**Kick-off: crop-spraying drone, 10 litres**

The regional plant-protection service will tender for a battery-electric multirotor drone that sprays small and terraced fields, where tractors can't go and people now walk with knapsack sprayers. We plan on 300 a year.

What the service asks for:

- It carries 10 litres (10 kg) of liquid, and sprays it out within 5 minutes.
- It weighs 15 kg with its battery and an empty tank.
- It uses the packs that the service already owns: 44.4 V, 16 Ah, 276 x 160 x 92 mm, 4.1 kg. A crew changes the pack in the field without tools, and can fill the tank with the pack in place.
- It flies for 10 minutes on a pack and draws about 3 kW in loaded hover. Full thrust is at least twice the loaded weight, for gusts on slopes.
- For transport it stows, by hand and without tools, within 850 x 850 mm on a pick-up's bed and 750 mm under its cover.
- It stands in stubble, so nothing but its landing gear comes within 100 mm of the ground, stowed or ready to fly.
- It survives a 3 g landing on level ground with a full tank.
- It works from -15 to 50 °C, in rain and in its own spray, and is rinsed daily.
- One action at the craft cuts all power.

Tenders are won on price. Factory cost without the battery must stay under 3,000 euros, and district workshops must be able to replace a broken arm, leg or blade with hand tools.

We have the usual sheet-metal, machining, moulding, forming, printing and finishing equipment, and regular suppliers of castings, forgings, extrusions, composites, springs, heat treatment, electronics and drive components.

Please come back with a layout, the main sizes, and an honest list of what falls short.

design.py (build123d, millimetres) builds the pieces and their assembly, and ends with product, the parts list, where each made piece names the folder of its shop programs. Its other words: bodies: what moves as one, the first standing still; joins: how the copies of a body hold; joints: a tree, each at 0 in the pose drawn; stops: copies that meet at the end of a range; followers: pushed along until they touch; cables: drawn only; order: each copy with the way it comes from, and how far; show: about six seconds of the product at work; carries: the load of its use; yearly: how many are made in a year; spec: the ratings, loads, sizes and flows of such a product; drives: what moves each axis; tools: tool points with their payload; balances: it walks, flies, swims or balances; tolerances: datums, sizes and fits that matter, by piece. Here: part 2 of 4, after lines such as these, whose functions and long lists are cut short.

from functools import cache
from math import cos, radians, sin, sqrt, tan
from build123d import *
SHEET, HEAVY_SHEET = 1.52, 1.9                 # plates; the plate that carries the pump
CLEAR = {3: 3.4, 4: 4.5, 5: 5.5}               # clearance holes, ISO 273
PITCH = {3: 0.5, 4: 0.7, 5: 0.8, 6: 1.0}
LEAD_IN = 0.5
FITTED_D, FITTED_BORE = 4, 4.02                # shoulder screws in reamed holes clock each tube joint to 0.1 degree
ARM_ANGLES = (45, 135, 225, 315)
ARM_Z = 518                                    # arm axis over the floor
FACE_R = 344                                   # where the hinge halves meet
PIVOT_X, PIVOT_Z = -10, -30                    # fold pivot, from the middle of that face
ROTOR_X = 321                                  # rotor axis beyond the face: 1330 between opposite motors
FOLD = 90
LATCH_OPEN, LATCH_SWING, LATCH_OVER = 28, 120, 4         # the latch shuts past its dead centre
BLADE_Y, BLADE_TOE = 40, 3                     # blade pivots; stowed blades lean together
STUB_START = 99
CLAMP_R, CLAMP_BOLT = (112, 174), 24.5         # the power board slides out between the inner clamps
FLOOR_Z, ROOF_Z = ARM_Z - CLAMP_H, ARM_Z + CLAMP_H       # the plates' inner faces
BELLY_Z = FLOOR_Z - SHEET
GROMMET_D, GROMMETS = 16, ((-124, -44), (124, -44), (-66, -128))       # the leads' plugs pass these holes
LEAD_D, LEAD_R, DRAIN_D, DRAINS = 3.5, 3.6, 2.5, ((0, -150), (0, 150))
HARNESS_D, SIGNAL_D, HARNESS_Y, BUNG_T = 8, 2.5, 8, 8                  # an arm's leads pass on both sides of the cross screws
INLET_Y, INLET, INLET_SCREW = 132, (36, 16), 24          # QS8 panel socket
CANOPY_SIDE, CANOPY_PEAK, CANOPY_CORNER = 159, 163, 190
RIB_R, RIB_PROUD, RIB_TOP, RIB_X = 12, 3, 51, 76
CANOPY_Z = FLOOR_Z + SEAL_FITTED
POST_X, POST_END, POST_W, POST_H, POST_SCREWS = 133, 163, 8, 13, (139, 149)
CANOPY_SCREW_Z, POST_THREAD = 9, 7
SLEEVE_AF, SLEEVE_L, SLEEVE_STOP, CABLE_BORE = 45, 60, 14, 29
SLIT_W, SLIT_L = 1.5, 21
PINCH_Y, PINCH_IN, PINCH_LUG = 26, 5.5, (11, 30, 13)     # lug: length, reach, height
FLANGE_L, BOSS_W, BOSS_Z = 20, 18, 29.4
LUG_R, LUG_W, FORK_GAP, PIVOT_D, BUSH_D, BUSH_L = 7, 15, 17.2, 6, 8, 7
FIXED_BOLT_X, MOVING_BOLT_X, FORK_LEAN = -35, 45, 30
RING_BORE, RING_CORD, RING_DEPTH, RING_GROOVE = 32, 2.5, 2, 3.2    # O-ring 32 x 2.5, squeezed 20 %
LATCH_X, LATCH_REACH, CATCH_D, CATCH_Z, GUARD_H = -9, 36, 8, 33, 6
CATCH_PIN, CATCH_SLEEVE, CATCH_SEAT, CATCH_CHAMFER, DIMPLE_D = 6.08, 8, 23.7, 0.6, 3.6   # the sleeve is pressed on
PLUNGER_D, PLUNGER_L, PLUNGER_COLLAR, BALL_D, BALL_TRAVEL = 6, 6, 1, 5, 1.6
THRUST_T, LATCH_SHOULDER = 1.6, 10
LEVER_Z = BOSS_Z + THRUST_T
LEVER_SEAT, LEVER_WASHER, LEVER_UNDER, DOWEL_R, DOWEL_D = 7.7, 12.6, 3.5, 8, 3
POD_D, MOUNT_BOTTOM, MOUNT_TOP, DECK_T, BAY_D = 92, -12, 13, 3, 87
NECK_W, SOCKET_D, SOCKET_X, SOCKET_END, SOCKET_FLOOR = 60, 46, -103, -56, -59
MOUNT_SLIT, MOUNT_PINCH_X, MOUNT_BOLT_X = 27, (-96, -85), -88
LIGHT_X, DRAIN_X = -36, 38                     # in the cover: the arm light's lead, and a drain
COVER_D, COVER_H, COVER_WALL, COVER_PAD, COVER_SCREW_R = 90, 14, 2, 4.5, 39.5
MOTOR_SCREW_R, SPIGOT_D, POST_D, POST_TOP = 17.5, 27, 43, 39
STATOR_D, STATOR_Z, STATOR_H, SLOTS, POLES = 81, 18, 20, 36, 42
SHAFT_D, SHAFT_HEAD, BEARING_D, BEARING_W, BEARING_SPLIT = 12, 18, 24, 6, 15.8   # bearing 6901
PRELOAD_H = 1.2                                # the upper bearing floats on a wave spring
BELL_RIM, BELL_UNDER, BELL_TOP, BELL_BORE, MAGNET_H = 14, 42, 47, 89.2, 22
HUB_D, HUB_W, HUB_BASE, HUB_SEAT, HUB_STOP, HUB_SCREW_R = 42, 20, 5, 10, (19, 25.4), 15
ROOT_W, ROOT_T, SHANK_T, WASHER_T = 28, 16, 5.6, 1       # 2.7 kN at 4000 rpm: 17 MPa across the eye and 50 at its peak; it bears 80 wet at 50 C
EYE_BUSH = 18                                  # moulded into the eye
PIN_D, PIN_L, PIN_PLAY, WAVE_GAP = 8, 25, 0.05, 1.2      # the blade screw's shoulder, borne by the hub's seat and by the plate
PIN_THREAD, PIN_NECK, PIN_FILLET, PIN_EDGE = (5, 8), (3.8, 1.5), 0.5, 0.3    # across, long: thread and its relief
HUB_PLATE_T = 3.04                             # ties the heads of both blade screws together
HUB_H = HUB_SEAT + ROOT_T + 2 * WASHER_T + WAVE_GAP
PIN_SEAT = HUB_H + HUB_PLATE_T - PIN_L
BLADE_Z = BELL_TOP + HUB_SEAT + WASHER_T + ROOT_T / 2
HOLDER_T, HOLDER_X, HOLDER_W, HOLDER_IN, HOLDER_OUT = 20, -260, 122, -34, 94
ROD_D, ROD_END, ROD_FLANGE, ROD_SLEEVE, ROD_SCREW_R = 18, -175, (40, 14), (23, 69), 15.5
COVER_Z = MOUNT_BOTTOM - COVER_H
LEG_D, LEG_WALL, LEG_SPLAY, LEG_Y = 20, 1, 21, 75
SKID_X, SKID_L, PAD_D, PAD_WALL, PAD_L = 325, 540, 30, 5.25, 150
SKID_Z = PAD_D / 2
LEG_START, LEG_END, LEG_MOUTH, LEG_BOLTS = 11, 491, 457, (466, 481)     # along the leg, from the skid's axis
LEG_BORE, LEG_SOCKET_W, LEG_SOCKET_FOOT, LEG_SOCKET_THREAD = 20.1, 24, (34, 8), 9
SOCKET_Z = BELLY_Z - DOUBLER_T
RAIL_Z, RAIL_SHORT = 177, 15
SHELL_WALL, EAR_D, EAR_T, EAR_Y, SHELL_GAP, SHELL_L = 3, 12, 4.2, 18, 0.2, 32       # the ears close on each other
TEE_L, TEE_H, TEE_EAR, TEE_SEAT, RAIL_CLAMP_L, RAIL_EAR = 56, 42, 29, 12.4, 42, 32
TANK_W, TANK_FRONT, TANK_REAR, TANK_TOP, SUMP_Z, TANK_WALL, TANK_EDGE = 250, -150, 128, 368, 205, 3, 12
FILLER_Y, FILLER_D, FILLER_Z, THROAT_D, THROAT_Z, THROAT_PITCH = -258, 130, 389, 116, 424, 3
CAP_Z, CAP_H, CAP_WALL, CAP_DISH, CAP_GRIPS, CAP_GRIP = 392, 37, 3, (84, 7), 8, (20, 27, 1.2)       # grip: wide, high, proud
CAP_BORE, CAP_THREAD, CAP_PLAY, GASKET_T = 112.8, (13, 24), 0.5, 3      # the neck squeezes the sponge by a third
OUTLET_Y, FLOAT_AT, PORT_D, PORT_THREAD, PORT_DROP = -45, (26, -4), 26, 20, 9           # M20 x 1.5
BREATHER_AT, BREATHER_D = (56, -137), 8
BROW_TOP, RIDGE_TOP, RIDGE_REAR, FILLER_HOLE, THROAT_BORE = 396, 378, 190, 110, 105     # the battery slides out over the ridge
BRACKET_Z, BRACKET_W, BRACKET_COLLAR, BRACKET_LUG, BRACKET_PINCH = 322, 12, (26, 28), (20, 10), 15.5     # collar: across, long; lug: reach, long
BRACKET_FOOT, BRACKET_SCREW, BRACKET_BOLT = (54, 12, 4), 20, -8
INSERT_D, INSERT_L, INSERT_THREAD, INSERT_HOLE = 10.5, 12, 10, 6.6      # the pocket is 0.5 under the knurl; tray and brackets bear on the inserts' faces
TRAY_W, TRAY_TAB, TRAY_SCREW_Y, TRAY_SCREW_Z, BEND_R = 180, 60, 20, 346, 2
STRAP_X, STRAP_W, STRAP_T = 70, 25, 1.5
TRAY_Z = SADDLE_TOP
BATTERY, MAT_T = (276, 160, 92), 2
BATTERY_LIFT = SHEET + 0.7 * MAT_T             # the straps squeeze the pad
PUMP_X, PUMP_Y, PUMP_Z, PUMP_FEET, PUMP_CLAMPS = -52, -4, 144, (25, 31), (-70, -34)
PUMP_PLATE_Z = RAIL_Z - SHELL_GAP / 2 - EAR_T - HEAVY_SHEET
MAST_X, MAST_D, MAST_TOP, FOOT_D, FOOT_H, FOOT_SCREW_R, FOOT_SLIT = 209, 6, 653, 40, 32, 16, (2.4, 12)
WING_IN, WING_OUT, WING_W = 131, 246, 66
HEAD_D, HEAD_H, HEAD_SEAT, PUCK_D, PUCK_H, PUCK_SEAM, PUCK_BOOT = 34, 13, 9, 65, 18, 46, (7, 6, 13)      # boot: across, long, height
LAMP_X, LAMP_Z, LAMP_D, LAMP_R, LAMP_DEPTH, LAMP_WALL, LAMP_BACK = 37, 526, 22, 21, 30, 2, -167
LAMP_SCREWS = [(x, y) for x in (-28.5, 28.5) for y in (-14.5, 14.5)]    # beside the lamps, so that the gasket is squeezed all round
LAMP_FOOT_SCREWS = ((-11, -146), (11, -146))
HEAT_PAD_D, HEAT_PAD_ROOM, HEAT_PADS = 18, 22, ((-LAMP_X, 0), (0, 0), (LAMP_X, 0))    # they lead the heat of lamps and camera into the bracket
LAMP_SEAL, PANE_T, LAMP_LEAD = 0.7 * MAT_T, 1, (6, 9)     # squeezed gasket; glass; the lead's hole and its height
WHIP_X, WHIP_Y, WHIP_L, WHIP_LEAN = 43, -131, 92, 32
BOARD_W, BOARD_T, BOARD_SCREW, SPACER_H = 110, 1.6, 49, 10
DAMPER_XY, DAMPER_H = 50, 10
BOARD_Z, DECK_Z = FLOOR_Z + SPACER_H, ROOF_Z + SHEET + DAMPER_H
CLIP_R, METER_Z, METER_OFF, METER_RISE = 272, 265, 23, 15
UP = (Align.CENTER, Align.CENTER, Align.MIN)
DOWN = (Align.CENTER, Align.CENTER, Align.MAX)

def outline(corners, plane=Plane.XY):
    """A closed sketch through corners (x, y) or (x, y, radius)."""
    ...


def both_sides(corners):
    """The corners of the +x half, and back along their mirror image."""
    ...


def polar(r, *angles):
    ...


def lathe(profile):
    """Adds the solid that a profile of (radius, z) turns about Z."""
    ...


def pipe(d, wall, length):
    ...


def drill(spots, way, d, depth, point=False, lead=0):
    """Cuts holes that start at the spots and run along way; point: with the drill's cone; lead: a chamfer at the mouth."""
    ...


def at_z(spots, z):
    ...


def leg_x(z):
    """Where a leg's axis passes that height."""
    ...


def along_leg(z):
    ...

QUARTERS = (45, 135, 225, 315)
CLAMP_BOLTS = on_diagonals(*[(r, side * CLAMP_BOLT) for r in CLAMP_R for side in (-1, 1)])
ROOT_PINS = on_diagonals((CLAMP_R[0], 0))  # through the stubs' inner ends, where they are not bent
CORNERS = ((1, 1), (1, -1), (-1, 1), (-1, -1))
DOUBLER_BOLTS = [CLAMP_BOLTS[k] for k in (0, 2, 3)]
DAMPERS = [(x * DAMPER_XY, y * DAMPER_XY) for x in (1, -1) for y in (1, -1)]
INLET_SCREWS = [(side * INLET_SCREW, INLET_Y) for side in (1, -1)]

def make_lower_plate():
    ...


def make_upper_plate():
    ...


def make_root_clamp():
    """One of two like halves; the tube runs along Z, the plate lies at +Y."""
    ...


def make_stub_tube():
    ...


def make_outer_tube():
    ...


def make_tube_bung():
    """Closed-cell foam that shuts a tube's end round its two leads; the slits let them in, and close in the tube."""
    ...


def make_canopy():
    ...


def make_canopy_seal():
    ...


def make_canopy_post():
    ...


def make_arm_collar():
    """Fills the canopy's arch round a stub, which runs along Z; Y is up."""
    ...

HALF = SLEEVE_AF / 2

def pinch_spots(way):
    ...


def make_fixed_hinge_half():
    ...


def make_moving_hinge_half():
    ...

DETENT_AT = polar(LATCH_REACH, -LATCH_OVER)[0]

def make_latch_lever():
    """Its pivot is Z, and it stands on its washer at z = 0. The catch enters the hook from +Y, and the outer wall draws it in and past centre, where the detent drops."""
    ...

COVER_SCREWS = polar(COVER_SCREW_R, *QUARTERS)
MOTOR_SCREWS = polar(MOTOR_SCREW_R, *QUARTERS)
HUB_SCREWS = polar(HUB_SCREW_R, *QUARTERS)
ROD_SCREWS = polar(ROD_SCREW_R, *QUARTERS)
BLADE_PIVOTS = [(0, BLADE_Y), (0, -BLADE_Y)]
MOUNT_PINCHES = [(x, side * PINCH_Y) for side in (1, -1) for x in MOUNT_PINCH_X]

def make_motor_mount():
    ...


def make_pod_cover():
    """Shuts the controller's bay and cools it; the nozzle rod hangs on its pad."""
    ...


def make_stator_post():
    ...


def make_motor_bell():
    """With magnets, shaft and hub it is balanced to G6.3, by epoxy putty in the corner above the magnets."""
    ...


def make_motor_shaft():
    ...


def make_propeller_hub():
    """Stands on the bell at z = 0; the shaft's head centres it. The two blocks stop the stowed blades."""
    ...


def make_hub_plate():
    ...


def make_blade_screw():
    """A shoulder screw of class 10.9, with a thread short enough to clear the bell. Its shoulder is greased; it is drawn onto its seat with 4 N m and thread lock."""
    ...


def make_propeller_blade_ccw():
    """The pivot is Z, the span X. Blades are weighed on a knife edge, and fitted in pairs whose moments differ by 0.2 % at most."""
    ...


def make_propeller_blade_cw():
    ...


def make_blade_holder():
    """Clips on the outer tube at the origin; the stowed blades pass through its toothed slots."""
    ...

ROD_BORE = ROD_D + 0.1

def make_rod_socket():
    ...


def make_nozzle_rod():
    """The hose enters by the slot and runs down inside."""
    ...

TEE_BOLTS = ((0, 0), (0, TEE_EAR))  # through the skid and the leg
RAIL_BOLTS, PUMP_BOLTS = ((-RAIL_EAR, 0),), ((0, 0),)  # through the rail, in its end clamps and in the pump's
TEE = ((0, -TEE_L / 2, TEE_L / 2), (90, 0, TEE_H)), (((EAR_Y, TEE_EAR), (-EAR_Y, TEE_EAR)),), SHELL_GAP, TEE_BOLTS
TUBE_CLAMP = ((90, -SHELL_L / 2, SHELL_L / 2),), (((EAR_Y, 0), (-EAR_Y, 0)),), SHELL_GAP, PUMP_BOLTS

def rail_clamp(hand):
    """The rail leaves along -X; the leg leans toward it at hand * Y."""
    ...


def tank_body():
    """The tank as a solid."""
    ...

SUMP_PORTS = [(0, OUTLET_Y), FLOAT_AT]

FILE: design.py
TANK_PORTS = [*[(at, (0, 0, 1), PORT_D) for at in at_z(SUMP_PORTS, SUMP_Z)], ((*BREATHER_AT, BROW_TOP), (0, 0, -1), BREATHER_D), ((0, FILLER_Y, FILLER_Z), (0, 0, -1), FILLER_HOLE)]


@cache
def make_tank():
    skin = tank_body()
    room = offset(skin, -TANK_WALL)
    with BuildPart() as tank:
        add(skin)
        add(room, mode=Mode.SUBTRACT)
        for at, way, d in TANK_PORTS:
            drill([at], way, d, TANK_WALL + 1)
    return tank.part


NECK_H, NECK_FLANGE, NECK_THREAD = THROAT_Z - FILLER_Z, 2.5, (11, 24)
NECK_PROFILE = [(THROAT_D / 2 - 2.5, NECK_H), (THROAT_D / 2 - 2, NECK_H - LEAD_IN), (THROAT_D / 2 - 2, NECK_H - NECK_THREAD[0] + 2), (THROAT_D / 2, NECK_H - NECK_THREAD[0]),
                (THROAT_D / 2, NECK_FLANGE), (FILLER_D / 2 - 1, NECK_FLANGE), (FILLER_D / 2 - 1, 0), (FILLER_HOLE / 2, 0), (FILLER_HOLE / 2, -TANK_WALL)]


@cache
def make_filler_neck():
    """Spin-welded into the tank at z = 0; thread 116 x 3."""
    with BuildPart() as neck:
        lathe([(THROAT_BORE / 2, NECK_H), *NECK_PROFILE, (THROAT_BORE / 2, -TANK_WALL)])
    return neck.part


def cap_profiles():
    """Outside, from the middle of the dish to the rim, and the inside back."""
    r, (dish, deep), w = THROAT_D / 2, CAP_DISH, CAP_WALL
    outside = [(0, CAP_H - deep), (dish / 2 - 8, CAP_H - deep, 8), (dish / 2, CAP_H, 5), (r + w, CAP_H, 4), (r + w + 0.7, 0)]
    inside = [(r + CAP_PLAY + 0.2, 0), (r + CAP_PLAY, CAP_THREAD[0]), *[(r, z) for z in CAP_THREAD], (CAP_BORE / 2, CAP_THREAD[1]), (CAP_BORE / 2 - 0.1, CAP_H - w, 0.5),
              (dish / 2 + 1.1, CAP_H - w, 2), (dish / 2 - 6.9, CAP_H - deep - w, 11), (0, CAP_H - deep - w)]
    return outside, inside


@cache
def make_tank_cap():
    outside, inside = cap_profiles()
    (wide, high, proud), rim = CAP_GRIP, outside[-1][0]
    with BuildPart() as cap:
        with BuildSketch():
            with PolarLocations(rim, CAP_GRIPS, 22.5):
                Rectangle(12, wide)
        extrude(amount=high, taper=3)
        Cone(rim + proud, rim + proud - 0.6, high, align=UP, mode=Mode.INTERSECT)
        drill([(0, 0, 0)], (0, 0, 1), THROAT_D + CAP_WALL, CAP_H)
        lathe(outside + inside)
    return cap.part


def off_leg(inward, up):
    """(x, z) in a leg's coordinates of a point that lies level inward and plumb above the middle of the bracket's collar."""
    a = radians(LEG_SPLAY)
    return up * sin(a) - inward * cos(a), up * cos(a) + inward * sin(a)


BRACKET_REACH = leg_x(BRACKET_Z) - TANK_W / 2
BRACKET_HOLES = [(x, side * BRACKET_SCREW, z) for x, z in [off_leg(BRACKET_REACH, 0)] for side in (1, -1)]
BRACKET_WAY = (cos(radians(LEG_SPLAY)), 0, -sin(radians(LEG_SPLAY)))


@cache
def make_tank_bracket():
    """The leg runs along Z through the slit collar; the arm lies level, and its foot on two of the tank's inserts."""
    (across, long), (reach, lug), (wide, high, thick) = BRACKET_COLLAR, BRACKET_LUG, BRACKET_FOOT
    r, end, heel = across / 2, long / 2, BRACKET_REACH - thick
    foot = [off_leg(heel, high / 2), off_leg(BRACKET_REACH, high / 2), off_leg(BRACKET_REACH, -high / 2), off_leg(heel, -high / 2)]
    side = [(-r, -end), (r, -end), (r, -lug / 2, 3.5), (reach, -lug / 2, 2), (reach, lug / 2, 2), (r, lug / 2, 3.5), (r, end), (-r, end, 10), *foot, (-r, 0, 5)]
    with BuildPart() as bracket:
        extrude(outline(side, Plane.XZ), amount=LEG_SOCKET_W / 2, both=True)
        with BuildSketch() as plan:
            Circle(r)
            Rectangle(4 * BRACKET_REACH, BRACKET_W)
            fillet(plan.vertices().filter_by_position(Axis.X, -r, r), 5)
        extrude(amount=BRACKET_REACH, both=True, mode=Mode.INTERSECT)
        extrude(outline(foot, Plane.XZ), amount=wide / 2, both=True)
        drill([(0, 0, -end)], (0, 0, 1), LEG_BORE, long, lead=LEAD_IN)
        Box(reach, SLIT_W, long, align=(Align.MIN, Align.CENTER, Align.CENTER), mode=Mode.SUBTRACT)
        drill([(BRACKET_PINCH, 0, 0)], (0, 1, 0), CLEAR[3], BRACKET_W)
        drill([(BRACKET_PINCH, 0, 0)], (0, -1, 0), 3, BRACKET_W)  # M3
        drill([(0, r, BRACKET_BOLT)], (0, -1, 0), CLEAR[3], across)
        drill(BRACKET_HOLES, BRACKET_WAY, INSERT_HOLE, thick)
    return bracket.part


def bent(path, plane, t=SHEET):
    """The section of a sheet whose middle follows the path."""
    with BuildSketch(plane) as sketch:
        with BuildLine():
            FilletPolyline(*path, radius=BEND_R + t / 2)
            offset(amount=t / 2, side=Side.BOTH, kind=Kind.ARC)
        make_face()
        for end, inner in ((path[0], path[1]), (path[-1], path[-2])):  # square ends
            way = (Vector(end) - Vector(inner)).normalized()
            with Locations(Vector(end) + way * t):
                Rectangle(2 * t, 2 * t, mode=Mode.SUBTRACT)
    return sketch.sketch


TRAY_DROP = TRAY_Z - TRAY_SCREW_Z + 9
TRAY_HALF = TANK_W / 2 - 8


def tray_sketch():
    with BuildSketch() as sketch:
        RectangleRounded(2 * TRAY_HALF, TRAY_W, 8)
        with GridLocations(2 * STRAP_X, BATTERY[1] + STRAP_T, 2, 2):
            RectangleRounded(STRAP_W + 3, 6, 2.5, mode=Mode.SUBTRACT)
        with GridLocations(24, 76, 9, 2):
            SlotOverall(62, 15, rotation=90, mode=Mode.SUBTRACT)
    return sketch.sketch


@cache
def make_battery_tray():
    x = (TANK_W + SHEET) / 2
    with BuildPart() as tray:
        extrude(tray_sketch(), amount=SHEET)
        for side in (1, -1):
            extrude(bent([(side * (TRAY_HALF - 1), SHEET / 2), (side * x, SHEET / 2), (side * x, -TRAY_DROP)], Plane.XZ), amount=TRAY_TAB / 2, both=True)
            drill([(side * TANK_W / 2, y, TRAY_SCREW_Z - TRAY_Z) for y in (TRAY_SCREW_Y, -TRAY_SCREW_Y)], (side, 0, 0), INSERT_HOLE, SHEET)
    return tray.part


@cache
def make_battery_pad():
    with BuildPart() as pad:
        with BuildSketch():
            RectangleRounded(2 * TRAY_HALF, BATTERY[1] - 6, 8)
        extrude(amount=MAT_T)
    return pad.part


PUMP_SCREWS = [(PUMP_X + i * PUMP_FEET[0], PUMP_Y + j * PUMP_FEET[1]) for i in (1, -1) for j in (1, -1)]


@cache
def make_pump_plate():
    front, left, right = -LEG_Y + LEG_D / 2 + SHELL_WALL, PUMP_X - 33, PUMP_X + 33
    with BuildPart() as plate:
        with BuildSketch():
            add(outline([(left, front, 3), (right, front, 3), (right, PUMP_Y + 39, 6), (left, PUMP_Y + 39, 6)]))
            with Locations(*PUMP_SCREWS):
                Circle(CLEAR[4] / 2, mode=Mode.SUBTRACT)
            with Locations(*[(x, EAR_Y - LEG_Y) for x in PUMP_CLAMPS]):
                Circle(CLEAR[3] / 2, mode=Mode.SUBTRACT)
            with Locations((PUMP_X, PUMP_Y)):
                RectangleRounded(46, 44, 8, mode=Mode.SUBTRACT)
        extrude(amount=HEAVY_SHEET)
    return plate.part


# ---------------------------------------------------------------- masts, lamps and electronics

FOOT_SCREWS = polar(FOOT_SCREW_R, *QUARTERS)
MAST_BORE, FOOT_T, FOOT_SEAT = MAST_D + 0.1, 3, 22


@cache
def make_antenna_plate():
    with BuildPart() as plate:
        extrude(outline([(WING_IN, -WING_W / 2, 3), (WING_OUT, -WING_W / 2, 3), (WING_OUT, WING_W / 2, 3), (WING_IN, WING_W / 2, 3)]), amount=SHEET)
        drill([(x, 0, 0) for x in POST_SCREWS] + [(MAST_X + x, y, 0) for x, y in FOOT_SCREWS], (0, 0, 1), CLEAR[3], SHEET)
    return plate.part


FOOT_PROFILE = [(5, FOOT_H), (7.5, FOOT_H - 9), (7.5, FOOT_T), (FOOT_D / 2 - LEAD_IN, FOOT_T), (FOOT_D / 2, FOOT_T - LEAD_IN), (FOOT_D / 2, 0)]


@cache
def make_mast_foot():
    with BuildPart() as foot:
        lathe([(0, FOOT_H), *FOOT_PROFILE, (0, 0)])
        drill([(0, 0, FOOT_H)], (0, 0, -1), MAST_BORE, FOOT_SEAT, point=True)
        drill(at_z(FOOT_SCREWS, 0), (0, 0, 1), CLEAR[3], FOOT_T)
        with Locations(Pos(0, 0, FOOT_H) * Rot(0, 0, QUARTERS[0])):
            Box(FOOT_D, *FOOT_SLIT, align=DOWN, mode=Mode.SUBTRACT)
    return foot.part


MAST_Z = BELLY_Z + FOOT_H - FOOT_SEAT
MAST_L = round(MAST_TOP - MAST_Z)
PUCK_Z = MAST_Z + MAST_L - HEAD_SEAT + HEAD_H


@cache
def make_mast():
    with BuildPart() as mast:
        Cylinder(MAST_D / 2, MAST_L, align=UP)
    return mast.part


HEAD_PROFILE = [(4.5, 0), (7, HEAD_H - 2), (HEAD_D / 2, HEAD_H - 2), (HEAD_D / 2, HEAD_H)]


@cache
def make_mast_head():
    with BuildPart() as head:
        lathe([(0, 0), *HEAD_PROFILE, (0, HEAD_H)])
        drill([(0, 0, 0)], (0, 0, 1), MAST_BORE, HEAD_SEAT, point=True)
    return head.part


def lamp_outline(inset):
    with BuildSketch() as sketch:
        SlotCenterToCenter(2 * LAMP_X, 2 * (LAMP_R - inset))
        add(outline(both_sides([(34 - inset, 0), (26 - inset, LAMP_R + 6 - inset, 3)])))
    return sketch.sketch


CAMERA = 19  # micro camera, 19 x 19


@cache
def make_lamp_housing():
    """Its four bosses stand on the bracket at z = 0, and its rim on the gasket; the lamps shine along +Z."""
    inside = LAMP_DEPTH - LAMP_WALL
    with BuildPart() as housing:
        extrude(lamp_outline(0), amount=LAMP_DEPTH)
        chamfer(housing.faces().sort_by(Axis.Z)[-1].edges(), 1.2)
        extrude(lamp_outline(LAMP_WALL), amount=inside, mode=Mode.SUBTRACT)
        split(bisect_by=Plane.XY.offset(LAMP_SEAL))
        with BuildSketch(Plane.XY.offset(inside)):  # nests of the lamps and the camera
            with Locations((LAMP_X, 0), (-LAMP_X, 0)):
                Circle(LAMP_D / 2 + 3.8)
                Circle(LAMP_D / 2 + 2.2, mode=Mode.SUBTRACT)
            Rectangle(CAMERA + 3.6, CAMERA + 3.6)
            Rectangle(CAMERA + 0.4, CAMERA + 0.4, mode=Mode.SUBTRACT)
        extrude(amount=-12)
        with Locations(*LAMP_SCREWS):
            Cylinder(3.5, inside, align=UP)
        drill(at_z(LAMP_SCREWS, 0), (0, 0, 1), 2.3, 10)
        drill([(LAMP_X, 0, inside), (-LAMP_X, 0, inside)], (0, 0, 1), LAMP_D, LAMP_WALL)
        with Locations((0, 0, inside)):
            Box(16, 14, LAMP_WALL, align=UP, mode=Mode.SUBTRACT)
        drill([(-LAMP_X - LAMP_R - 1, 0, LAMP_LEAD[1])], (1, 0, 0), LAMP_LEAD[0], 5)
    return housing.part


@cache
def make_lamp_gasket():
    """Seals the housing's rim. The heat pads lie in its three large holes, and press lamps and camera into their nests."""
    with BuildPart() as gasket:
        extrude(lamp_outline(0), amount=MAT_T)
        drill(at_z(LAMP_SCREWS, 0), (0, 0, 1), 7.4, MAT_T)
        drill(at_z(HEAT_PADS, 0), (0, 0, 1), HEAT_PAD_ROOM, MAT_T)
    return gasket.part


LAMP_NECK, LAMP_FOOT = 40, 30
LAMP_DROP = LAMP_Z - BELLY_Z


@cache
def make_lamp_bracket():
    """In the housing's coordinates: its back wall, and a foot under the lower plate."""
    with BuildPart() as bracket:
        extrude(lamp_outline(0), amount=-SHEET)
        extrude(bent([(0, -SHEET / 2), (-LAMP_DROP - SHEET / 2, -SHEET / 2), (-LAMP_DROP - SHEET / 2, -LAMP_FOOT)], Plane.YZ), amount=LAMP_NECK / 2, both=True)
        drill(at_z(LAMP_SCREWS, 0), (0, 0, -1), CLEAR[3], SHEET)
        drill([(x, -LAMP_DROP, LAMP_BACK - y) for x, y in LAMP_FOOT_SCREWS], (0, -1, 0), CLEAR[3], SHEET)
    return bracket.part


@cache
def make_controller_deck():
    with BuildPart() as deck:
        with BuildSketch():
            a, b = DAMPER_XY + 6, 30
            add(outline(both_sides([(b, -b, 6), (a - 12, -a, 3), (a, -a, 5), (a, 12 - a, 3), (b + 12, -b + 6, 6), (b + 12, b - 6, 6), (a, a - 12, 3), (a, a, 5), (a - 12, a, 3), (b, b, 6)])))
            with Locations(*DAMPERS):
                Circle(CLEAR[3] / 2, mode=Mode.SUBTRACT)
        extrude(amount=SHEET)
    return deck.part


BOARD_SCREWS = [(x * BOARD_SCREW, y * BOARD_SCREW) for x in (1, -1) for y in (1, -1)]
BOARD_CORNER = 5
BATTERY_PADS, PUMP_PORT, LAMP_PORT, RADIO_PORT, CONTROL_PORT = (11, 42), (-51, 0), (5, -53), (20, -49), (51, -9)    # as the board lies in the frame


@cache
def make_power_board():
    """Each edge faces an arm."""
    with BuildPart() as board:
        with BuildSketch():
            RectangleRounded(BOARD_W, BOARD_W, BOARD_CORNER)
            with Locations(*BOARD_SCREWS):
                Circle(3.2 / 2, mode=Mode.SUBTRACT)
        extrude(amount=BOARD_T)
    return board.part

# ---------------------------------------------------------------- bought pieces

HEADS = {"ISO4762": {3: (5.5, 3, 2.5), 4: (7, 4, 3)}, "ISO7380": {3: (5.7, 1.65, 2), 4: (7.6, 2.2, 2.5), 5: (9.5, 2.75, 3)}}   # across, high, key
NUTS = {3: (5.5, 2.4, 4), 4: (7, 3.2, 5), 5: (8, 4.7, 6.2)}                                                               # flats, hexagon, overall


@cache
def make_screw(standard, d, length):
    across, high, key = HEADS[standard][d]
    crown = [(across / 2, 0.9 * high), (0.45 * across, high)] if standard == "ISO4762" else [(across / 2, 0.15 * high), (0.45 * across, 0.42 * high), (0.22 * across, high)]
    with BuildPart() as screw:
        lathe([(0, -length), (d / 2, -length), (d / 2, 0), (across / 2, 0), *crown, (0, high)])
        with BuildSketch(Plane.XY.offset(high)):
            RegularPolygon(key / 2, 6, major_radius=False)
        extrude(amount=-0.55 * high, mode=Mode.SUBTRACT)
    return screw.part


@cache
def make_nut(d, flats, hexagon, overall):
    with BuildPart() as nut:
        with BuildSketch():
            RegularPolygon(flats / 2, 6, major_radius=False)
        extrude(amount=hexagon)
        Cylinder(0.46 * flats, overall, align=UP)
        drill([(0, 0, 0)], (0, 0, 1), d, overall)
    return nut.part


@cache
def make_ring(outside, bore, length):
    """Washers and sleeves, standing on z = 0."""
    with BuildPart() as ring:
        pipe(outside, (outside - bore) / 2, length)
    return ring.part


@cache
def make_bearing_ring(outside, bore):
    with BuildPart() as ring:
        pipe(outside, (outside - bore) / 2, BEARING_W)
        chamfer(ring.edges().filter_by(GeomType.CIRCLE), 0.3)
        inner = bore == SHAFT_D
        with Locations((0, 0, BEARING_W / 2)):
            Torus(BEARING_SPLIT / 2 + 0.1, 0.6 if inner else 0.55, mode=Mode.SUBTRACT if inner else Mode.ADD)
    return ring.part


@cache
def make_round(*profile):
    with BuildPart() as piece:
        lathe(profile)
    return piece.part


SHOULDERS = {4: (3, 7, 7, 3, 2), 6: (5, 9.5, 10, 4.5, 3)}      # thread, its length, head across, high, key


@cache
def make_shoulder_screw(d, length):
    """ISO 7379."""
    size, threaded, across, high, key = SHOULDERS[d]
    with BuildPart() as screw:
        lathe([(0, -length - threaded), (size / 2, -length - threaded), (size / 2, -length), (d / 2 - 0.01, -length), (d / 2 - 0.01, 0), (across / 2, 0), (across / 2, high - 0.5), (across / 2 - 0.5, high), (0, high)])
        with BuildSketch(Plane.XY.offset(high)):
            RegularPolygon(key / 2, 6, major_radius=False)
        extrude(amount=-0.55 * high, mode=Mode.SUBTRACT)
    return screw.part


@cache
def make_detent_ball():
    with BuildPart() as ball:
        Sphere(BALL_D / 2)
    return ball.part


LEAD_HOLES = polar(LEAD_R, *QUARTERS)


@cache
def make_grommet(*holes):
    """Shut but for a hole to each lead; the slits that let them in are closed."""
    with BuildPart() as grommet:
        lathe([(0, -2), (9.5, -2), (9.5, 0), (GROMMET_D / 2, 0), (GROMMET_D / 2, SHEET), (9.5, SHEET), (9.5, SHEET + 2), (0, SHEET + 2)])
        drill(at_z(holes, -2), (0, 0, 1), LEAD_D, SHEET + 4)
    return grommet.part


@cache
def make_lead_tie():
    """A cable tie in a figure of eight: round a screw along Z, and round the lead along X."""
    with BuildPart() as tie:
        Cylinder(FITTED_D / 2 + 1.2, 4)
        with Locations(Pos(0, HARNESS_Y, 0) * Rot(0, 90, 0)):
            Cylinder(HARNESS_D / 2 + 1.2, 4)
            Cylinder(HARNESS_D / 2, 8, mode=Mode.SUBTRACT)
        Cylinder(FITTED_D / 2, 12, mode=Mode.SUBTRACT)
    return tie.part


@cache
def make_tank_insert():
    """Pressed in hot, flush with the wall."""
    with BuildPart() as insert:
        Cylinder(INSERT_D / 2, INSERT_L, align=DOWN)
        drill([(0, 0, 0)], (0, 0, -1), 5, INSERT_THREAD)
    return insert.part


@cache
def make_satellite_antenna():
    across, long, height = PUCK_BOOT
    with BuildPart() as puck:
        lathe([(0, 0), (PUCK_D / 2 - 6, 0, 8), (PUCK_D / 2 + 2, PUCK_H / 2, 6), (PUCK_D / 2 - 6, PUCK_H, 8), (0, PUCK_H)])
        with BuildSketch(Plane.XY.offset(PUCK_H)):  # the seam of its lid
            Circle(PUCK_SEAM / 2)
            Circle(PUCK_SEAM / 2 - 1, mode=Mode.SUBTRACT)
        extrude(amount=-1, mode=Mode.SUBTRACT)
        with Locations(Pos(0, 8 - PUCK_D / 2, height - across / 2) * Rot(90, 0, 0)):  # the lead's boot
            Cylinder(across / 2, long + 8, align=UP)
    return puck.part


@cache
def make_face_seal():
    with BuildPart() as ring:
        Torus((RING_BORE + RING_CORD) / 2, RING_CORD / 2)
    return ring.part


@cache
def make_motor_stator():
    with BuildPart() as stator:
        with BuildSketch(Plane.XY.offset(STATOR_Z)):
            Circle(28)
            with PolarLocations(33.5, SLOTS):
                Rectangle(14, 2.6)
            Circle(STATOR_D / 2, mode=Mode.INTERSECT)
        extrude(amount=STATOR_H)
        drill([(0, 0, STATOR_Z)], (0, 0, 1), POST_D, STATOR_H, lead=LEAD_IN)
        with Locations((0, 0, STATOR_Z + STATOR_H / 2)), PolarLocations(34, SLOTS):  # windings
            Box(10, 4.6, STATOR_H + 6)
    return stator.part


@cache
def make_magnet_ring():
    with BuildPart() as ring:
        with BuildSketch(Plane.XY.offset(POST_TOP - MAGNET_H)):
            Circle(BELL_BORE / 2 - 0.03)
            Circle(BELL_BORE / 2 - 1.6, mode=Mode.SUBTRACT)
            with PolarLocations(STATOR_D / 2 + 1.9, POLES):
                Rectangle(2.8, 5)
        extrude(amount=MAGNET_H)
        chamfer(ring.faces().sort_by(Axis.Z)[-1].outer_wire().edges(), LEAD_IN)
    return ring.part


ESC_Z, ESC_H, ESC_END = COVER_Z + COVER_PAD, 24, -30


@cache
def make_motor_controller():
    with BuildPart() as esc:
        extrude(outline([(ESC_END, -14), (-22, -22), (22, -22), (33, -14), (33, 14), (22, 22), (-22, 22), (ESC_END, 14)], Plane.XY.offset(ESC_Z)), amount=ESC_H)
    return esc.part


@cache
def make_arm_light():
    with BuildPart() as light:
        near, far, top, toe = -COVER_D / 2 - 0.3, SOCKET_END + 0.3, MOUNT_BOTTOM - 0.3, LIGHT_X + 5
        extrude(outline([(near, top), (far, top), (far, -HALF - 1), (-60, -30, 2), (-57, -40, 3), (-38, -38, 3), (toe, COVER_Z - 3), (toe, COVER_Z), (near, COVER_Z)], Plane.XZ), amount=13, both=True)
    return light.part


NOZZLE_SCREW_Z, VALVE_Z, NOZZLE_END, NOZZLE_CAP_Z = -168, -188, -224, -210


@cache
def make_nozzle_body():
    with BuildPart() as nozzle:
        lathe([(0, ROD_END - 6), (4, ROD_END - 6), (4, ROD_END), (ROD_BORE / 2, ROD_END), (ROD_BORE / 2, ROD_END + 14), (11.5, ROD_END + 14), (11.5, -200), (9.5, -200), (9.5, NOZZLE_END), (0, NOZZLE_END)])
        with Locations(Pos(0, 0, VALVE_Z) * Rot(0, 90, 0)):  # the anti-drip valve
            Cylinder(8, 43, align=UP)
            with Locations((0, 0, 14)):
                Cylinder(15, 15, align=UP)
        with Locations(Pos(-10, 0, NOZZLE_SCREW_Z) * Rot(0, -90, 0)):
            Cylinder(3.5, 4, align=UP)
        drill([(-14, 0, NOZZLE_SCREW_Z)], (1, 0, 0), 3, 6)
        drill([(0, 0, ROD_END)], (0, 0, -1), 8, 6)
        drill([(0, 0, NOZZLE_END)], (0, 0, 1), 4, 48)
    return nozzle.part


@cache
def make_nozzle_cap():
    with BuildPart() as cap:
        lathe([(9.5, NOZZLE_CAP_Z), (13, NOZZLE_CAP_Z), (13, -226), (10, -232), (4.5, -232), (4, -238), (0.6, -238), (0.6, NOZZLE_END), (9.5, NOZZLE_END)])
        with Locations((0, 0, NOZZLE_CAP_Z)), PolarLocations(13, 8):
            Box(3.4, 3, 14, align=DOWN)
    return cap.part


@cache
def make_hose_coupling():
    return make_round((4, -20), (6.5, -20), (6.5, -17), (5, -17), (7, -15), (7, -5), (5, -2), (5, 2), (7, 5), (7, 15), (5, 17), (6.5, 17), (6.5, 20), (4, 20))


@cache
def make_hose_tee():
    """Its run lies along Y, its branch points to -Z."""
    with BuildPart() as tee:
        Cylinder(7, 40, rotation=(90, 0, 0))
        Cylinder(7, 20, align=DOWN)
        drill([(0, 20, 0)], (0, -1, 0), 8.2, 40)
        drill([(0, 0, 0)], (0, 0, -1), 8, 20)
    return tee.part


@cache
def make_clip(d, eye, width):
    """A cable tie round a tube along Z, with an eye toward +X."""
    with BuildPart() as clip:
        with BuildSketch():
            Circle(d / 2 + 1.2)
            with Locations((d / 2 + 1.2 + eye / 2, 0)):
                Circle(eye / 2 + 1.4)
                Circle(eye / 2, mode=Mode.SUBTRACT)
            Circle(d / 2, mode=Mode.SUBTRACT)
        extrude(amount=width / 2, both=True)
    return clip.part


@cache
def make_flow_meter():
    """The liquid runs along Y."""
    with BuildPart() as meter:
        with Locations(Pos(0, 0, -6) * Rot(0, 90, 0)):
            Cylinder(19, 24)
            Cylinder(14, 30)
        with Locations(Rot(90, 0, 0)):
            Cylinder(10, 50)
            Cylinder(6, 92)
        for side in (1, -1):
            with BuildSketch(Plane.XZ.offset(side * 31)):
                RegularPolygon(10, 6)
            extrude(amount=6, both=True)
        with Locations((0, 0, -24)):
            Box(10, 12, 8, align=DOWN)
        drill([(0, 46, 0)], (0, -1, 0), 8, 92)
    return meter.part

@cache
def make_meter_tie():
    """Two cable ties, crossed: one round a leg along Z, one round the flow meter's port."""
    with BuildPart() as tie:
        Cylinder(LEG_D / 2 + 1.2, 4)
        Box(METER_OFF, 3, 3, align=(Align.MIN, Align.CENTER, Align.CENTER))
        Cylinder(LEG_D / 2, 4, mode=Mode.SUBTRACT)
        with Locations(Pos(METER_OFF, 0, 0) * Rot(METER_RISE - 90, 0, 0)):
            Cylinder(7.2, 4)
            Cylinder(6, 6, mode=Mode.SUBTRACT)
    return tie.part


PUMP_TOP = PUMP_PLATE_Z - PUMP_Z
PUMP_HEAD, PUMP_PORTS = -62, ((-13, -15), (13, 8))


@cache
def make_pump_housing():
    """123 x 76 x 52, its shaft along X, its ports on the head at -X."""
    with BuildPart() as pump:
        with Locations(Pos(-22, 0, 0) * Rot(0, 90, 0)):
            Cylinder(23, 83, align=UP)
        with BuildSketch(Plane.YZ.offset(PUMP_HEAD)):
            RectangleRounded(52, 50, 9)
        extrude(amount=42)
        with Locations((0, 0, PUMP_TOP)):
            Box(62, 76, 7, align=DOWN)
        for y, z in PUMP_PORTS:
            with Locations(Pos(PUMP_HEAD, y, z) * Rot(0, -90, 0)):
                Cylinder(7, 10, align=UP)
        for d, depth in ((8, 14), (6, 18)):  # push-in sockets for the 8 mm hose
            drill([(PUMP_HEAD - 10, y, z) for y, z in PUMP_PORTS], (1, 0, 0), d, depth)
        drill([(x - PUMP_X, y - PUMP_Y, PUMP_TOP) for x, y in PUMP_SCREWS], (0, 0, -1), 4, 7)
        drill([(-40, 0, 0)], (1, 0, 0), 8.1, 101)
        drill([(-38, 0, 0)], (1, 0, 0), 22, 14)
        drill([(0, 0, 0)], (1, 0, 0), 27, 44)
    return pump.part


@cache
def make_pump_rotor():
    with BuildPart() as rotor:
        with Locations(Rot(0, 90, 0)):
            with Locations((0, 0, -39.9)):
                Cylinder(4, 100, align=UP)
            with Locations((0, 0, 22)):
                Cylinder(13, 42)
            with Locations((1.5, 0, -31)):  # the eccentric that rocks the diaphragms
                Cylinder(8, 10)
    return rotor.part


PORT_SEAL = 3                                  # the fittings seal on the port's face, by a ring in their collar
OUTLET_DROP, OUTLET_REACH = PORT_DROP + 13, 18
OUTLET_Z = SUMP_Z - OUTLET_DROP


def port_plug(top):
    """Profile of a fitting's collar and thread, from under the collar."""
    return [(14, -PORT_DROP - PORT_SEAL), (14, -PORT_DROP), (PORT_THREAD / 2, -PORT_DROP), (PORT_THREAD / 2, TANK_WALL), (top, TANK_WALL)]


@cache
def make_tank_outlet():
    with BuildPart() as outlet:
        lathe([(0, -OUTLET_DROP - 7), (7, -OUTLET_DROP - 7), (7, -PORT_DROP - PORT_SEAL), *port_plug(8), (8, 28), (0, 28)])
        with Locations(Pos(0, 0, -OUTLET_DROP) * Rot(0, -90, 0)):
            Cylinder(6.5, OUTLET_REACH, align=UP)
        drill([(-OUTLET_REACH, 0, -OUTLET_DROP)], (1, 0, 0), 8, OUTLET_REACH + 2)
        drill([(0, 0, -OUTLET_DROP - 4.5)], (0, 0, 1), 9, OUTLET_DROP + 31)
        drill([(0, 10, z) for z in (6.5, 14, 21.5)], (0, -1, 0), 6, 20)
    return outlet.part


@cache
def make_battery():
    with BuildPart() as battery:
        Box(*BATTERY, align=UP)
        fillet(battery.edges().filter_by(Axis.Y), 24)
        fillet(battery.faces().filter_by(Axis.Y).edges(), 8)
    return battery.part


@cache
def make_battery_strap():
    with BuildPart() as strap:
        with BuildSketch(Plane.YZ):
            for t, mode in ((STRAP_T, Mode.ADD), (0, Mode.SUBTRACT)):
                y, top = BATTERY[1] / 2 + t, BATTERY_LIFT + BATTERY[2] + t
                add(outline(both_sides([(y, -t, 0.3 + t), (y, top, 8 + t)])), mode=mode)
        extrude(amount=STRAP_W / 2, both=True)
    return strap.part


@cache
def make_case(length, width, height):
    """A cased unit or a plug, standing on z = 0."""
    with BuildPart() as case:
        with BuildSketch():
            RectangleRounded(length, width, min(length, width) / 8)
        extrude(amount=height)
    return case.part


@cache
def make_battery_socket():
    """Its flange lies on the lower plate at z = 0; the plug comes from below."""
    with BuildPart() as socket:
        with BuildSketch():
            SlotOverall(2 * INLET_SCREW + 10, INLET[1] + 4)
        extrude(amount=4)
        with Locations((0, 0, -4)):
            Box(*INLET, 18, align=UP)
            Box(INLET[0] - 3, INLET[1] - 3, 10, align=UP, mode=Mode.SUBTRACT)
        drill([(x, 0, 0) for x, y in INLET_SCREWS], (0, 0, 1), 3, 4)
    return socket.part


@cache
def make_battery_plug():
    with BuildPart() as plug:
        Box(*INLET, 16, align=DOWN)
        Box(INLET[0] - 2.96, INLET[1] - 2.96, 10, align=UP)
    return plug.part


@cache
def make_spacer():
    with BuildPart() as spacer:
        with BuildSketch():
            RegularPolygon(2.75, 6, major_radius=False)
            Circle(1.5, mode=Mode.SUBTRACT)
        extrude(amount=SPACER_H)
    return spacer.part


@cache
def make_whip():
    """On an SMA bulkhead socket, which stands in the plate above z = 0."""
    with BuildPart() as whip:
        Cylinder(3, 8, align=UP)
        Cylinder(5, 14, align=DOWN)
        with Locations(Pos(0, 0, -15) * Rot(-WHIP_LEAN, 0, 0)):
            Sphere(5.5)
            Cylinder(4.8, WHIP_L, align=DOWN)
        fillet(whip.faces().sort_by(Axis.Y).filter_by(GeomType.PLANE)[0].edges(), 3)
    return whip.part


@cache
def make_camera():
    with BuildPart() as camera:
        Box(CAMERA, CAMERA, 19, align=UP)
        Cylinder(7, LAMP_DEPTH - LAMP_WALL - PANE_T - LAMP_SEAL, align=UP)
    return camera.part


CONTROLLER, RECEIVER, RECEIVER_Y = (72, 50, 18), (50, 26, 13), -76
SIGNAL_PLUG, SOCKET_DEPTH, SOCKET_H = (5, 9, 9), 5, 8      # high, wide, long
SOCKETS = [Plane((x * CONTROLLER[0] / 2 + across * abs(y), y * CONTROLLER[1] / 2 + across * abs(x), SOCKET_H), (0, 0, 1), (x, y, 0))
           for (x, y), row in (((0, 1), (-14, 14)), ((0, -1), (-14, 0, 14)), ((1, 0), (-14, 0)), ((-1, 0), (-14, 0, 14))) for across in row]


@cache
def make_flight_controller():
    with BuildPart() as controller:
        add(make_case(*CONTROLLER))
        for face in SOCKETS:
            add(face.offset(-SOCKET_DEPTH).location * make_case(*[size - 0.04 for size in SIGNAL_PLUG]), mode=Mode.SUBTRACT)
    return controller.part


# ---------------------------------------------------------------- where the pieces stand

ARMS = [Rot(0, 0, a) for a in ARM_ANGLES]
STUBS = [arm * Pos(FACE_R, 0, ARM_Z) for arm in ARMS]
FOLDED = [stub * Pos(PIVOT_X, 0, PIVOT_Z) * Rot(0, FOLD, 0) * Pos(-PIVOT_X, 0, -PIVOT_Z) for stub in STUBS]
PODS = [arm * Pos(ROTOR_X, 0, 0) for arm in FOLDED]
SIDES = [Rot(0, 0, 0), Rot(0, 0, 180)]
LEGS = [side * Pos(SKID_X, y, SKID_Z) * Rot(0, -LEG_SPLAY, 0) for side, way in zip(SIDES, (1, -1)) for y in (way * LEG_Y, -way * LEG_Y)]
LEG_TOPS = [side * Pos(leg_x(SOCKET_Z), y, SOCKET_Z) for side, way in zip(SIDES, (1, -1)) for y in (way * LEG_Y, -way * LEG_Y)]
BRACKETS = [leg * Pos(0, 0, along_leg(BRACKET_Z)) for leg in LEGS]
LEG_SPOTS = [(leg * Pos(0, 0, s), way) for leg, way in zip(LEGS, (1, 1, -1, -1)) for s in (*LEG_BOLTS, along_leg(BRACKET_Z) + BRACKET_BOLT)]
LEVERS = [stub * Pos(LATCH_X, 0, LEVER_Z) * Rot(0, 0, -LATCH_OPEN) for stub in STUBS]
PLUNGERS = [lever * Pos(*DETENT_AT, LEVER_UNDER) for lever in LEVERS]
MASTS = [side * Pos(MAST_X, 0, 0) for side in SIDES]
LAMPS = Pos(0, LAMP_BACK, LAMP_Z) * Rot(90, 0, 0)
BOARD = Pos(0, 0, BOARD_Z) * Rot(0, 0, ARM_ANGLES[0])
FLIP, ALONG_X, ALONG_Y = Rot(180, 0, 0), Rot(0, 90, 0), Rot(-90, 0, 0)
BLADES = [Pos(0, side * BLADE_Y, BLADE_Z) * Rot(0, 0, 180 + side * BLADE_TOE) for side in (1, -1)]
PUMP = Pos(PUMP_X, PUMP_Y, PUMP_Z)
METER_TIE = LEGS[2] * Pos(0, 0, along_leg(METER_Z)) * Rot(0, 0, 180)
METER = METER_TIE * Pos(METER_OFF, 0, 0) * Rot(METER_RISE, 0, 0) * Pos(0, -41, 0) * Rot(0, -LEG_SPLAY, 0)
COUPLING = Pos(-50, 16, -62) * Rot(0, -40, 0)            # in the pod's coordinates
TEES = [Pos(154, 0, 474), Pos(-154, 0, 474), Pos(-135, 150, 258) * Rot(0, 0, 90) * FLIP]
PLUG_R, PLUG_Z, PLUG_L = BOARD_W / 2 + 1, BOARD_Z + BOARD_T + 5.5, 20

# Frames of the moulded clamps: the split lies in XY
TEE_AT = [leg * Plane((0, 0, 0), (0, 1, 0), (1, 0, 0)).location for leg in LEGS]
RAIL_AT = [Pos(leg_x(RAIL_Z), -LEG_Y, RAIL_Z) * Rot(90, 0, 0), Rot(0, 0, 180) * Pos(leg_x(RAIL_Z), LEG_Y, RAIL_Z) * Rot(90, 0, 0)]
PUMP_CLAMP_AT = [Pos(x, -LEG_Y, RAIL_Z) * Rot(0, 0, 90) * FLIP for x in PUMP_CLAMPS]


def each(frames, *spots):
    return [frame * spot for frame in frames for spot in spots]


def heads(spots, z):
    return [Pos(x, y, z) for x, y in spots]


def below(spots, z):
    return [Pos(x, y, z) * FLIP for x, y in spots]


def clamp_bolts(place, side):
    """The screws (heads, 1) or nuts (below, -1) in the ears of all moulded clamps. The pump's plate lies under an ear of its clamps."""
    ear, (held, free) = SHELL_GAP / 2 + EAR_T, TUBE_CLAMP[1][0]
    return (each(TEE_AT, *place(TEE[1][0], side * ear)) + each(RAIL_AT, *place(rail_clamp(1)[1][0], side * ear))
            + each(PUMP_CLAMP_AT, *place([held], side * ear + (side > 0) * HEAVY_SHEET), *place([free], side * ear)))


def through_bolts(place, side):
    """Likewise those that pass through the clamps and their tubes."""
    return [at for frames, spots in ((TEE_AT, TEE_BOLTS), (RAIL_AT, RAIL_BOLTS), (PUMP_CLAMP_AT, PUMP_BOLTS)) for at in each(frames, *place(spots, side * TEE_SEAT))]


def made(shape, material, finish, places, **more):
    return dict(shape=shape, places=places, entry=dict(material=material, finish=finish, **more))


def bought(shape, name, places, finish="stainless steel", **more):
    return dict(shape=shape, places=places, entry=dict(bought=name, finish=finish, **more))


def screws(standard, d, length, places, locked=False):
    return bought(lambda: make_screw(standard, d, length), f"{standard} M{d}x{length}" + locked * " with thread lock", places)


def shoulder_screws(d, length, places, finish="stainless steel", locked=False):
    size, threaded = SHOULDERS[d][:2]
    return bought(lambda: make_shoulder_screw(d, length), f"shoulder screw ISO 7379 {d} x {length}, M{size}" + locked * ", thread lock", places, finish, material="stainless steel 304",
                  threads=[thread(True, size, (0, 0, -length), (0, 0, -length - threaded))])


def nuts(d, places):
    return bought(lambda: make_nut(d, *NUTS[d]), f"ISO10511 M{d}", places)


def thread(male, d, start, end, pitch=None):
    return {"male": male, "d": d, "pitch": pitch or PITCH[d], "from": list(start), "to": list(end)}


CAP, BUTTON = "ISO4762", "ISO7380"
AL, AL7, AL5, NYLON = "aluminium 6061-T6", "aluminium 7075-T6", "aluminium 5052-H32", "PA6-GF30"
BLACK, CARBON, PLASTIC, WHITE, RUBBER = "#1b1b1e anodised aluminium", "#232326 anodised aluminium", "#1c1c1e plastic", "#ececf2 plastic", "black rubber"
MOTOR = "outrunner motor kit 8120, 100 rpm/V, 44.4 V 3000 W, sensorless"
PUMP_UNIT = "brushless motor with driver and diaphragm pump head, 44.4 V 60 W, 5 L/min, 3.5 bar"
PLUNGER = "ball spring plunger 6 x 7, press-in, 12 to 20 N"
HERE = [Pos()]
BEARING_Z = [Pos(0, 0, MOUNT_TOP), Pos(0, 0, POST_TOP - BEARING_W)]
HINGE_PINCH = PINCH_LUG[2] / 2
DOUBLED = {(round(i * x), round(j * y)) for i, j in CORNERS for x, y in DOUBLER_BOLTS}
PORT_MALE, PORT_FEMALE = (thread(male, PORT_THREAD, (0, 0, -PORT_DROP), (0, 0, TANK_WALL), 1.5) for male in (True, False))

PIECES = {
    # Centre frame
    "Lower plate": made(make_lower_plate, AL7, CARBON, [Pos(0, 0, BELLY_Z)]),
    "Upper plate": made(make_upper_plate, AL7, CARBON, [Pos(0, 0, ROOF_Z)]),
    "Root clamp": made(make_root_clamp, AL, BLACK, [at for turn in (180, 0) for at in each(ARMS, *[Pos(r, 0, ARM_Z) * Rot(turn, 0, 0) * Rot(90, 90, 0) for r in CLAMP_R])]),
    "Root bolt": screws(CAP, 3, 60, heads(CLAMP_BOLTS, ROOF_Z + SHEET)),
    "Root locating screw": shoulder_screws(FITTED_D, 50, heads(ROOT_PINS, ROOF_Z + SHEET)),
    "Root nut": nuts(3, [Pos(x, y, SOCKET_Z if (round(x), round(y)) in DOUBLED else BELLY_Z) * FLIP for x, y in CLAMP_BOLTS + ROOT_PINS]),
    "Stub tube": made(make_stub_tube, AL, CARBON, each(ARMS, Pos(STUB_START, 0, ARM_Z) * ALONG_X)),
    "Tube bung": made(make_tube_bung, "foam", "black foam", each(ARMS, Pos(STUB_START, 0, ARM_Z) * ALONG_X) + each(PODS, Pos(SOCKET_FLOOR - BUNG_T, 0, 0) * ALONG_X)),
    "Lead tie": bought(make_lead_tie, "cable tie 4 x 100", each(ARMS, Pos(CLAMP_R[0], 0, ARM_Z)), PLASTIC, material="PA6", flexible=True),
    "Arm collar": made(make_arm_collar, "rubber EPDM", RUBBER, each(ARMS, Pos(CANOPY_CORNER + 0.3, 0, ARM_Z) * Rot(90, 90, 0))),
    "Canopy": made(make_canopy, "ASA", WHITE, [Pos(0, 0, CANOPY_Z)]),
    "Canopy seal": made(make_canopy_seal, "foam", "black foam", [Pos(0, 0, FLOOR_Z)]),
    "Canopy post": made(make_canopy_post, AL, BLACK, each(SIDES, Pos(0, 0, FLOOR_Z))),
    "Canopy screw": screws(BUTTON, 3, 8, each(SIDES, Pos(CANOPY_PEAK + RIB_PROUD, 0, FLOOR_Z + CANOPY_SCREW_Z) * ALONG_X)),
    "Grommet": bought(lambda: make_grommet((0, 0)), "slit cable grommet 16, for one lead of 3.5", heads(GROMMETS[1:], BELLY_Z), RUBBER, material="rubber EPDM"),
    "Four-lead grommet": bought(lambda: make_grommet(*LEAD_HOLES), "slit cable grommet 16, for four leads of 3.5", heads(GROMMETS[:1], BELLY_Z), RUBBER, material="rubber EPDM"),
    # Hinges
    "Fixed hinge half": made(make_fixed_hinge_half, AL7, BLACK, STUBS),
    "Moving hinge half": made(make_moving_hinge_half, AL7, BLACK, FOLDED),
    "Hinge pinch screw": screws(CAP, 3, 12, each(STUBS, *heads(pinch_spots(-1), HINGE_PINCH)) + each(FOLDED, *heads(pinch_spots(1), HINGE_PINCH)), locked=True),
    "Cross bolt": shoulder_screws(FITTED_D, SLEEVE_AF, each(STUBS, Pos(FIXED_BOLT_X, 0, HALF)) + each(FOLDED, Pos(MOVING_BOLT_X, 0, HALF)) + each(PODS, Pos(MOUNT_BOLT_X, 0, HALF))),
    "Cross nut": nuts(3, each(STUBS, Pos(FIXED_BOLT_X, 0, -HALF) * FLIP) + each(FOLDED, Pos(MOVING_BOLT_X, 0, -HALF) * FLIP) + each(PODS, Pos(MOUNT_BOLT_X, 0, -HALF) * FLIP)),
    "Pivot screw": shoulder_screws(PIVOT_D, SLEEVE_AF, each(STUBS, Pos(PIVOT_X, HALF, PIVOT_Z) * ALONG_Y)),
    "Pivot nut": nuts(5, each(STUBS, Pos(PIVOT_X, -HALF, PIVOT_Z) * ALONG_Y * FLIP)),
    "Pivot bush": bought(lambda: make_round((3.02, 1), (6, 1), (6, 0), (BUSH_D / 2, 0), (BUSH_D / 2, -BUSH_L), (3.02, -BUSH_L)), "flanged polymer bush 6 x 8 x 8",
                         each(FOLDED, Pos(PIVOT_X, LUG_W / 2, PIVOT_Z) * ALONG_Y, Pos(PIVOT_X, -LUG_W / 2, PIVOT_Z) * ALONG_Y * FLIP), "grey plastic", material="acetal (POM)"),
    "Face seal": bought(make_face_seal, "ORING 32x2.5", each(STUBS, Pos(RING_CORD / 2 - RING_DEPTH, 0, 0) * ALONG_X), "#c8402c rubber", material="silicone"),
    "Latch lever": made(make_latch_lever, AL7, BLACK, LEVERS),
    "Latch screw": shoulder_screws(PIVOT_D, LATCH_SHOULDER, each(STUBS, Pos(LATCH_X, 0, BOSS_Z + LATCH_SHOULDER)), "blackened steel", locked=True),
    "Latch spring washer": bought(lambda: make_ring(12, 6.4, 0.5), "DIN137 M6", each(STUBS, Pos(LATCH_X, 0, LEVER_Z + LEVER_SEAT))),
    "Latch stop pin": bought(lambda: make_round((0, 0), (DOWEL_D / 2, 0), (DOWEL_D / 2, 10), (0, 10)), "hardened dowel pin ISO 8734 3 m6 x 10",
                             each(STUBS, Pos(LATCH_X - DOWEL_R, 0, BOSS_Z - 5.5)), material="stainless steel 420"),
    "Latch washer": bought(lambda: make_ring(12, 6.4, THRUST_T), "ISO7089 M6", each(STUBS, Pos(LATCH_X, 0, BOSS_Z))),
    "Detent plunger": bought(lambda: make_round((0, PLUNGER_L - 0.5), (BALL_D / 2 + 0.05, PLUNGER_L - 0.5), (BALL_D / 2 + 0.05, -PLUNGER_COLLAR), (3.3, -PLUNGER_COLLAR), (3.3, 0), (PLUNGER_D / 2, 0),
                                                (PLUNGER_D / 2, PLUNGER_L), (0, PLUNGER_L)), PLUNGER, PLUNGERS, material="stainless steel 304"),
    "Detent ball": bought(make_detent_ball, PLUNGER, each(PLUNGERS, Pos(0, 0, BALL_D / 2 - PLUNGER_COLLAR - BALL_TRAVEL)), material="stainless steel 420"),
    "Catch sleeve": bought(lambda: make_ring(CATCH_D, 6, CATCH_SLEEVE), "polymer plain bush 6 x 8 x 8", each(FOLDED, Pos(LATCH_X + LATCH_REACH, 0, CATCH_SEAT)), PLASTIC, material="acetal (POM)"),
    "Outer tube": made(make_outer_tube, AL, CARBON, each(FOLDED, Pos(SLEEVE_STOP, 0, 0) * ALONG_X)),
    # Pods
    "Motor mount": made(make_motor_mount, AL, BLACK, PODS),
    "Mount pinch screw": screws(CAP, 3, 20, each(PODS, *heads(MOUNT_PINCHES, MOUNT_TOP)), locked=True),
    "Stator post": made(make_stator_post, AL, BLACK, PODS),
    "Motor screw": screws(BUTTON, 4, 10, each(PODS, *below(MOTOR_SCREWS, MOUNT_TOP - DECK_T)), locked=True),
    "Motor stator": bought(make_motor_stator, MOTOR, PODS, "copper", material="electrical steel M270-35A", grams=280),
    "Motor magnet ring": bought(make_magnet_ring, MOTOR, PODS, "steel", material="mild steel S235", grams=120),
    "Bearing outer ring": bought(lambda: make_bearing_ring(BEARING_D, BEARING_SPLIT + 0.2), "BEARING 6901", each(PODS, *BEARING_Z), "steel"),
    "Bearing inner ring": bought(lambda: make_bearing_ring(BEARING_SPLIT, SHAFT_D), "BEARING 6901", each(PODS, *BEARING_Z), "steel"),
    "Bearing spring": bought(lambda: make_ring(23.6, 19.5, PRELOAD_H), "wave spring washer 19.5 x 23.6, free height 2.2, 40 N at 1.2", each(PODS, Pos(0, 0, POST_TOP - BEARING_W - PRELOAD_H)),
                             material="stainless spring steel 301", grams=0.4),
    "Bearing sleeve": bought(lambda: make_ring(15, SHAFT_D + 0.1, POST_TOP - MOUNT_TOP - 2 * BEARING_W), "precision spacer 12 x 15 x 14", each(PODS, Pos(0, 0, MOUNT_TOP + BEARING_W)), material="stainless steel 304"),
    "Bearing spacer": bought(lambda: make_ring(15, SHAFT_D + 0.1, BELL_UNDER - POST_TOP), "precision spacer 12 x 15 x 3", each(PODS, Pos(0, 0, POST_TOP)), material="stainless steel 304"),
    "Motor bell": made(make_motor_bell, AL, BLACK, PODS),
    "Motor shaft": made(make_motor_shaft, "stainless steel 303", "stainless steel", PODS),
    "Shaft washer": bought(lambda: make_ring(15, 5.3, 1.2), "large washer ISO 7093 M5", each(PODS, Pos(0, 0, MOUNT_TOP) * FLIP), material="stainless steel 304"),
    "Shaft screw": screws(BUTTON, 5, 10, each(PODS, Pos(0, 0, MOUNT_TOP - 1.2) * FLIP), locked=True),
    "Motor controller": bought(make_motor_controller, "potted field-oriented motor controller 12S 80 A", PODS, "#202020 plastic", grams=85),
    "Pod cover": made(make_pod_cover, AL, BLACK, each(PODS, Pos(0, 0, COVER_Z))),
    "Cover screw": screws(BUTTON, 3, 20, each(PODS, *below(COVER_SCREWS, COVER_Z)), locked=True),
    "Arm light": bought(make_arm_light, "LED navigation light 5 V 1 W", PODS, "#d8d8e4 plastic", material="PC", grams=8),
    "Propeller hub": made(make_propeller_hub, AL7, BLACK, each(PODS, Pos(0, 0, BELL_TOP)),
                          threads=[thread(False, PIN_THREAD[0], (*at, 0), (*at, PIN_SEAT)) for at in BLADE_PIVOTS]),
    "Hub screw": screws(BUTTON, 4, 10, each(PODS, *heads(HUB_SCREWS, BELL_TOP + HUB_BASE)), locked=True),
    "Hub plate": made(make_hub_plate, AL7, BLACK, each(PODS, Pos(0, 0, BELL_TOP + HUB_H))),
    "Blade bush": bought(lambda: make_ring(EYE_BUSH, PIN_D + 0.1, ROOT_T), "hard-anodised spacer bush 8.1 x 18 x 16", each(PODS, *heads(BLADE_PIVOTS, BLADE_Z - ROOT_T / 2)), BLACK, material=AL),
    "Blade washer": bought(lambda: make_ring(HUB_W, PIN_D + 0.2, WASHER_T), "nylon friction washer 8 x 20 x 1",
                           each(PODS, *heads(BLADE_PIVOTS, BELL_TOP + HUB_SEAT), *heads(BLADE_PIVOTS, BLADE_Z + ROOT_T / 2)), PLASTIC, material="PA6"),
    "Blade spring washer": bought(lambda: make_ring(15, 8.4, WAVE_GAP), "wave spring washer 8.4 x 15, free height 2.4, 70 N at 1.2", each(PODS, *heads(BLADE_PIVOTS, BELL_TOP + HUB_H - WAVE_GAP)),
                                  material="stainless spring steel 301", grams=0.4),
    "Blade screw": made(make_blade_screw, "alloy steel 42CrMo4", "nickel", each(PODS, *heads(BLADE_PIVOTS, BELL_TOP + HUB_H + HUB_PLATE_T)),
                        threads=[thread(True, PIN_THREAD[0], (0, 0, -PIN_L - PIN_NECK[1]), (0, 0, -PIN_L - PIN_THREAD[1]))]),
    "Propeller blade CCW": made(make_propeller_blade_ccw, NYLON, PLASTIC, each(PODS[0::2], *BLADES)),
    "Propeller blade CW": made(make_propeller_blade_cw, NYLON, PLASTIC, each(PODS[1::2], *BLADES)),
    "Blade holder": made(make_blade_holder, "foam", "#2c2a2c foam", each(PODS, Plane((HOLDER_X, 0, 0), (0, 1, 0), (1, 0, 0)).location)),
    # Spray line
    "Rod socket": made(make_rod_socket, "PA6", PLASTIC, each(PODS, Pos(0, 0, COVER_Z))),
    "Rod socket screw": screws(BUTTON, 3, 18, each(PODS, *below(ROD_SCREWS, COVER_Z - ROD_FLANGE[1])), locked=True),
    "Nozzle rod": made(make_nozzle_rod, AL, CARBON, each(PODS, Pos(0, 0, ROD_END))),
    "Nozzle body": bought(make_nozzle_body, "nozzle body with anti-drip valve and screen, for an 18 mm rod", PODS, PLASTIC, material="acetal (POM)", grams=28,
                          threads=[thread(False, 3, (-14, 0, NOZZLE_SCREW_Z), (-9, 0, NOZZLE_SCREW_Z))]),
    "Nozzle screw": screws(CAP, 3, 6, each(PODS, Pos(-ROD_D / 2 - 6, 0, NOZZLE_SCREW_Z) * Rot(0, -90, 0))),
    "Nozzle cap": bought(make_nozzle_cap, "bayonet cap with flat-fan tip 110-015", PODS, "#16a06e plastic", material="acetal (POM)", grams=7),
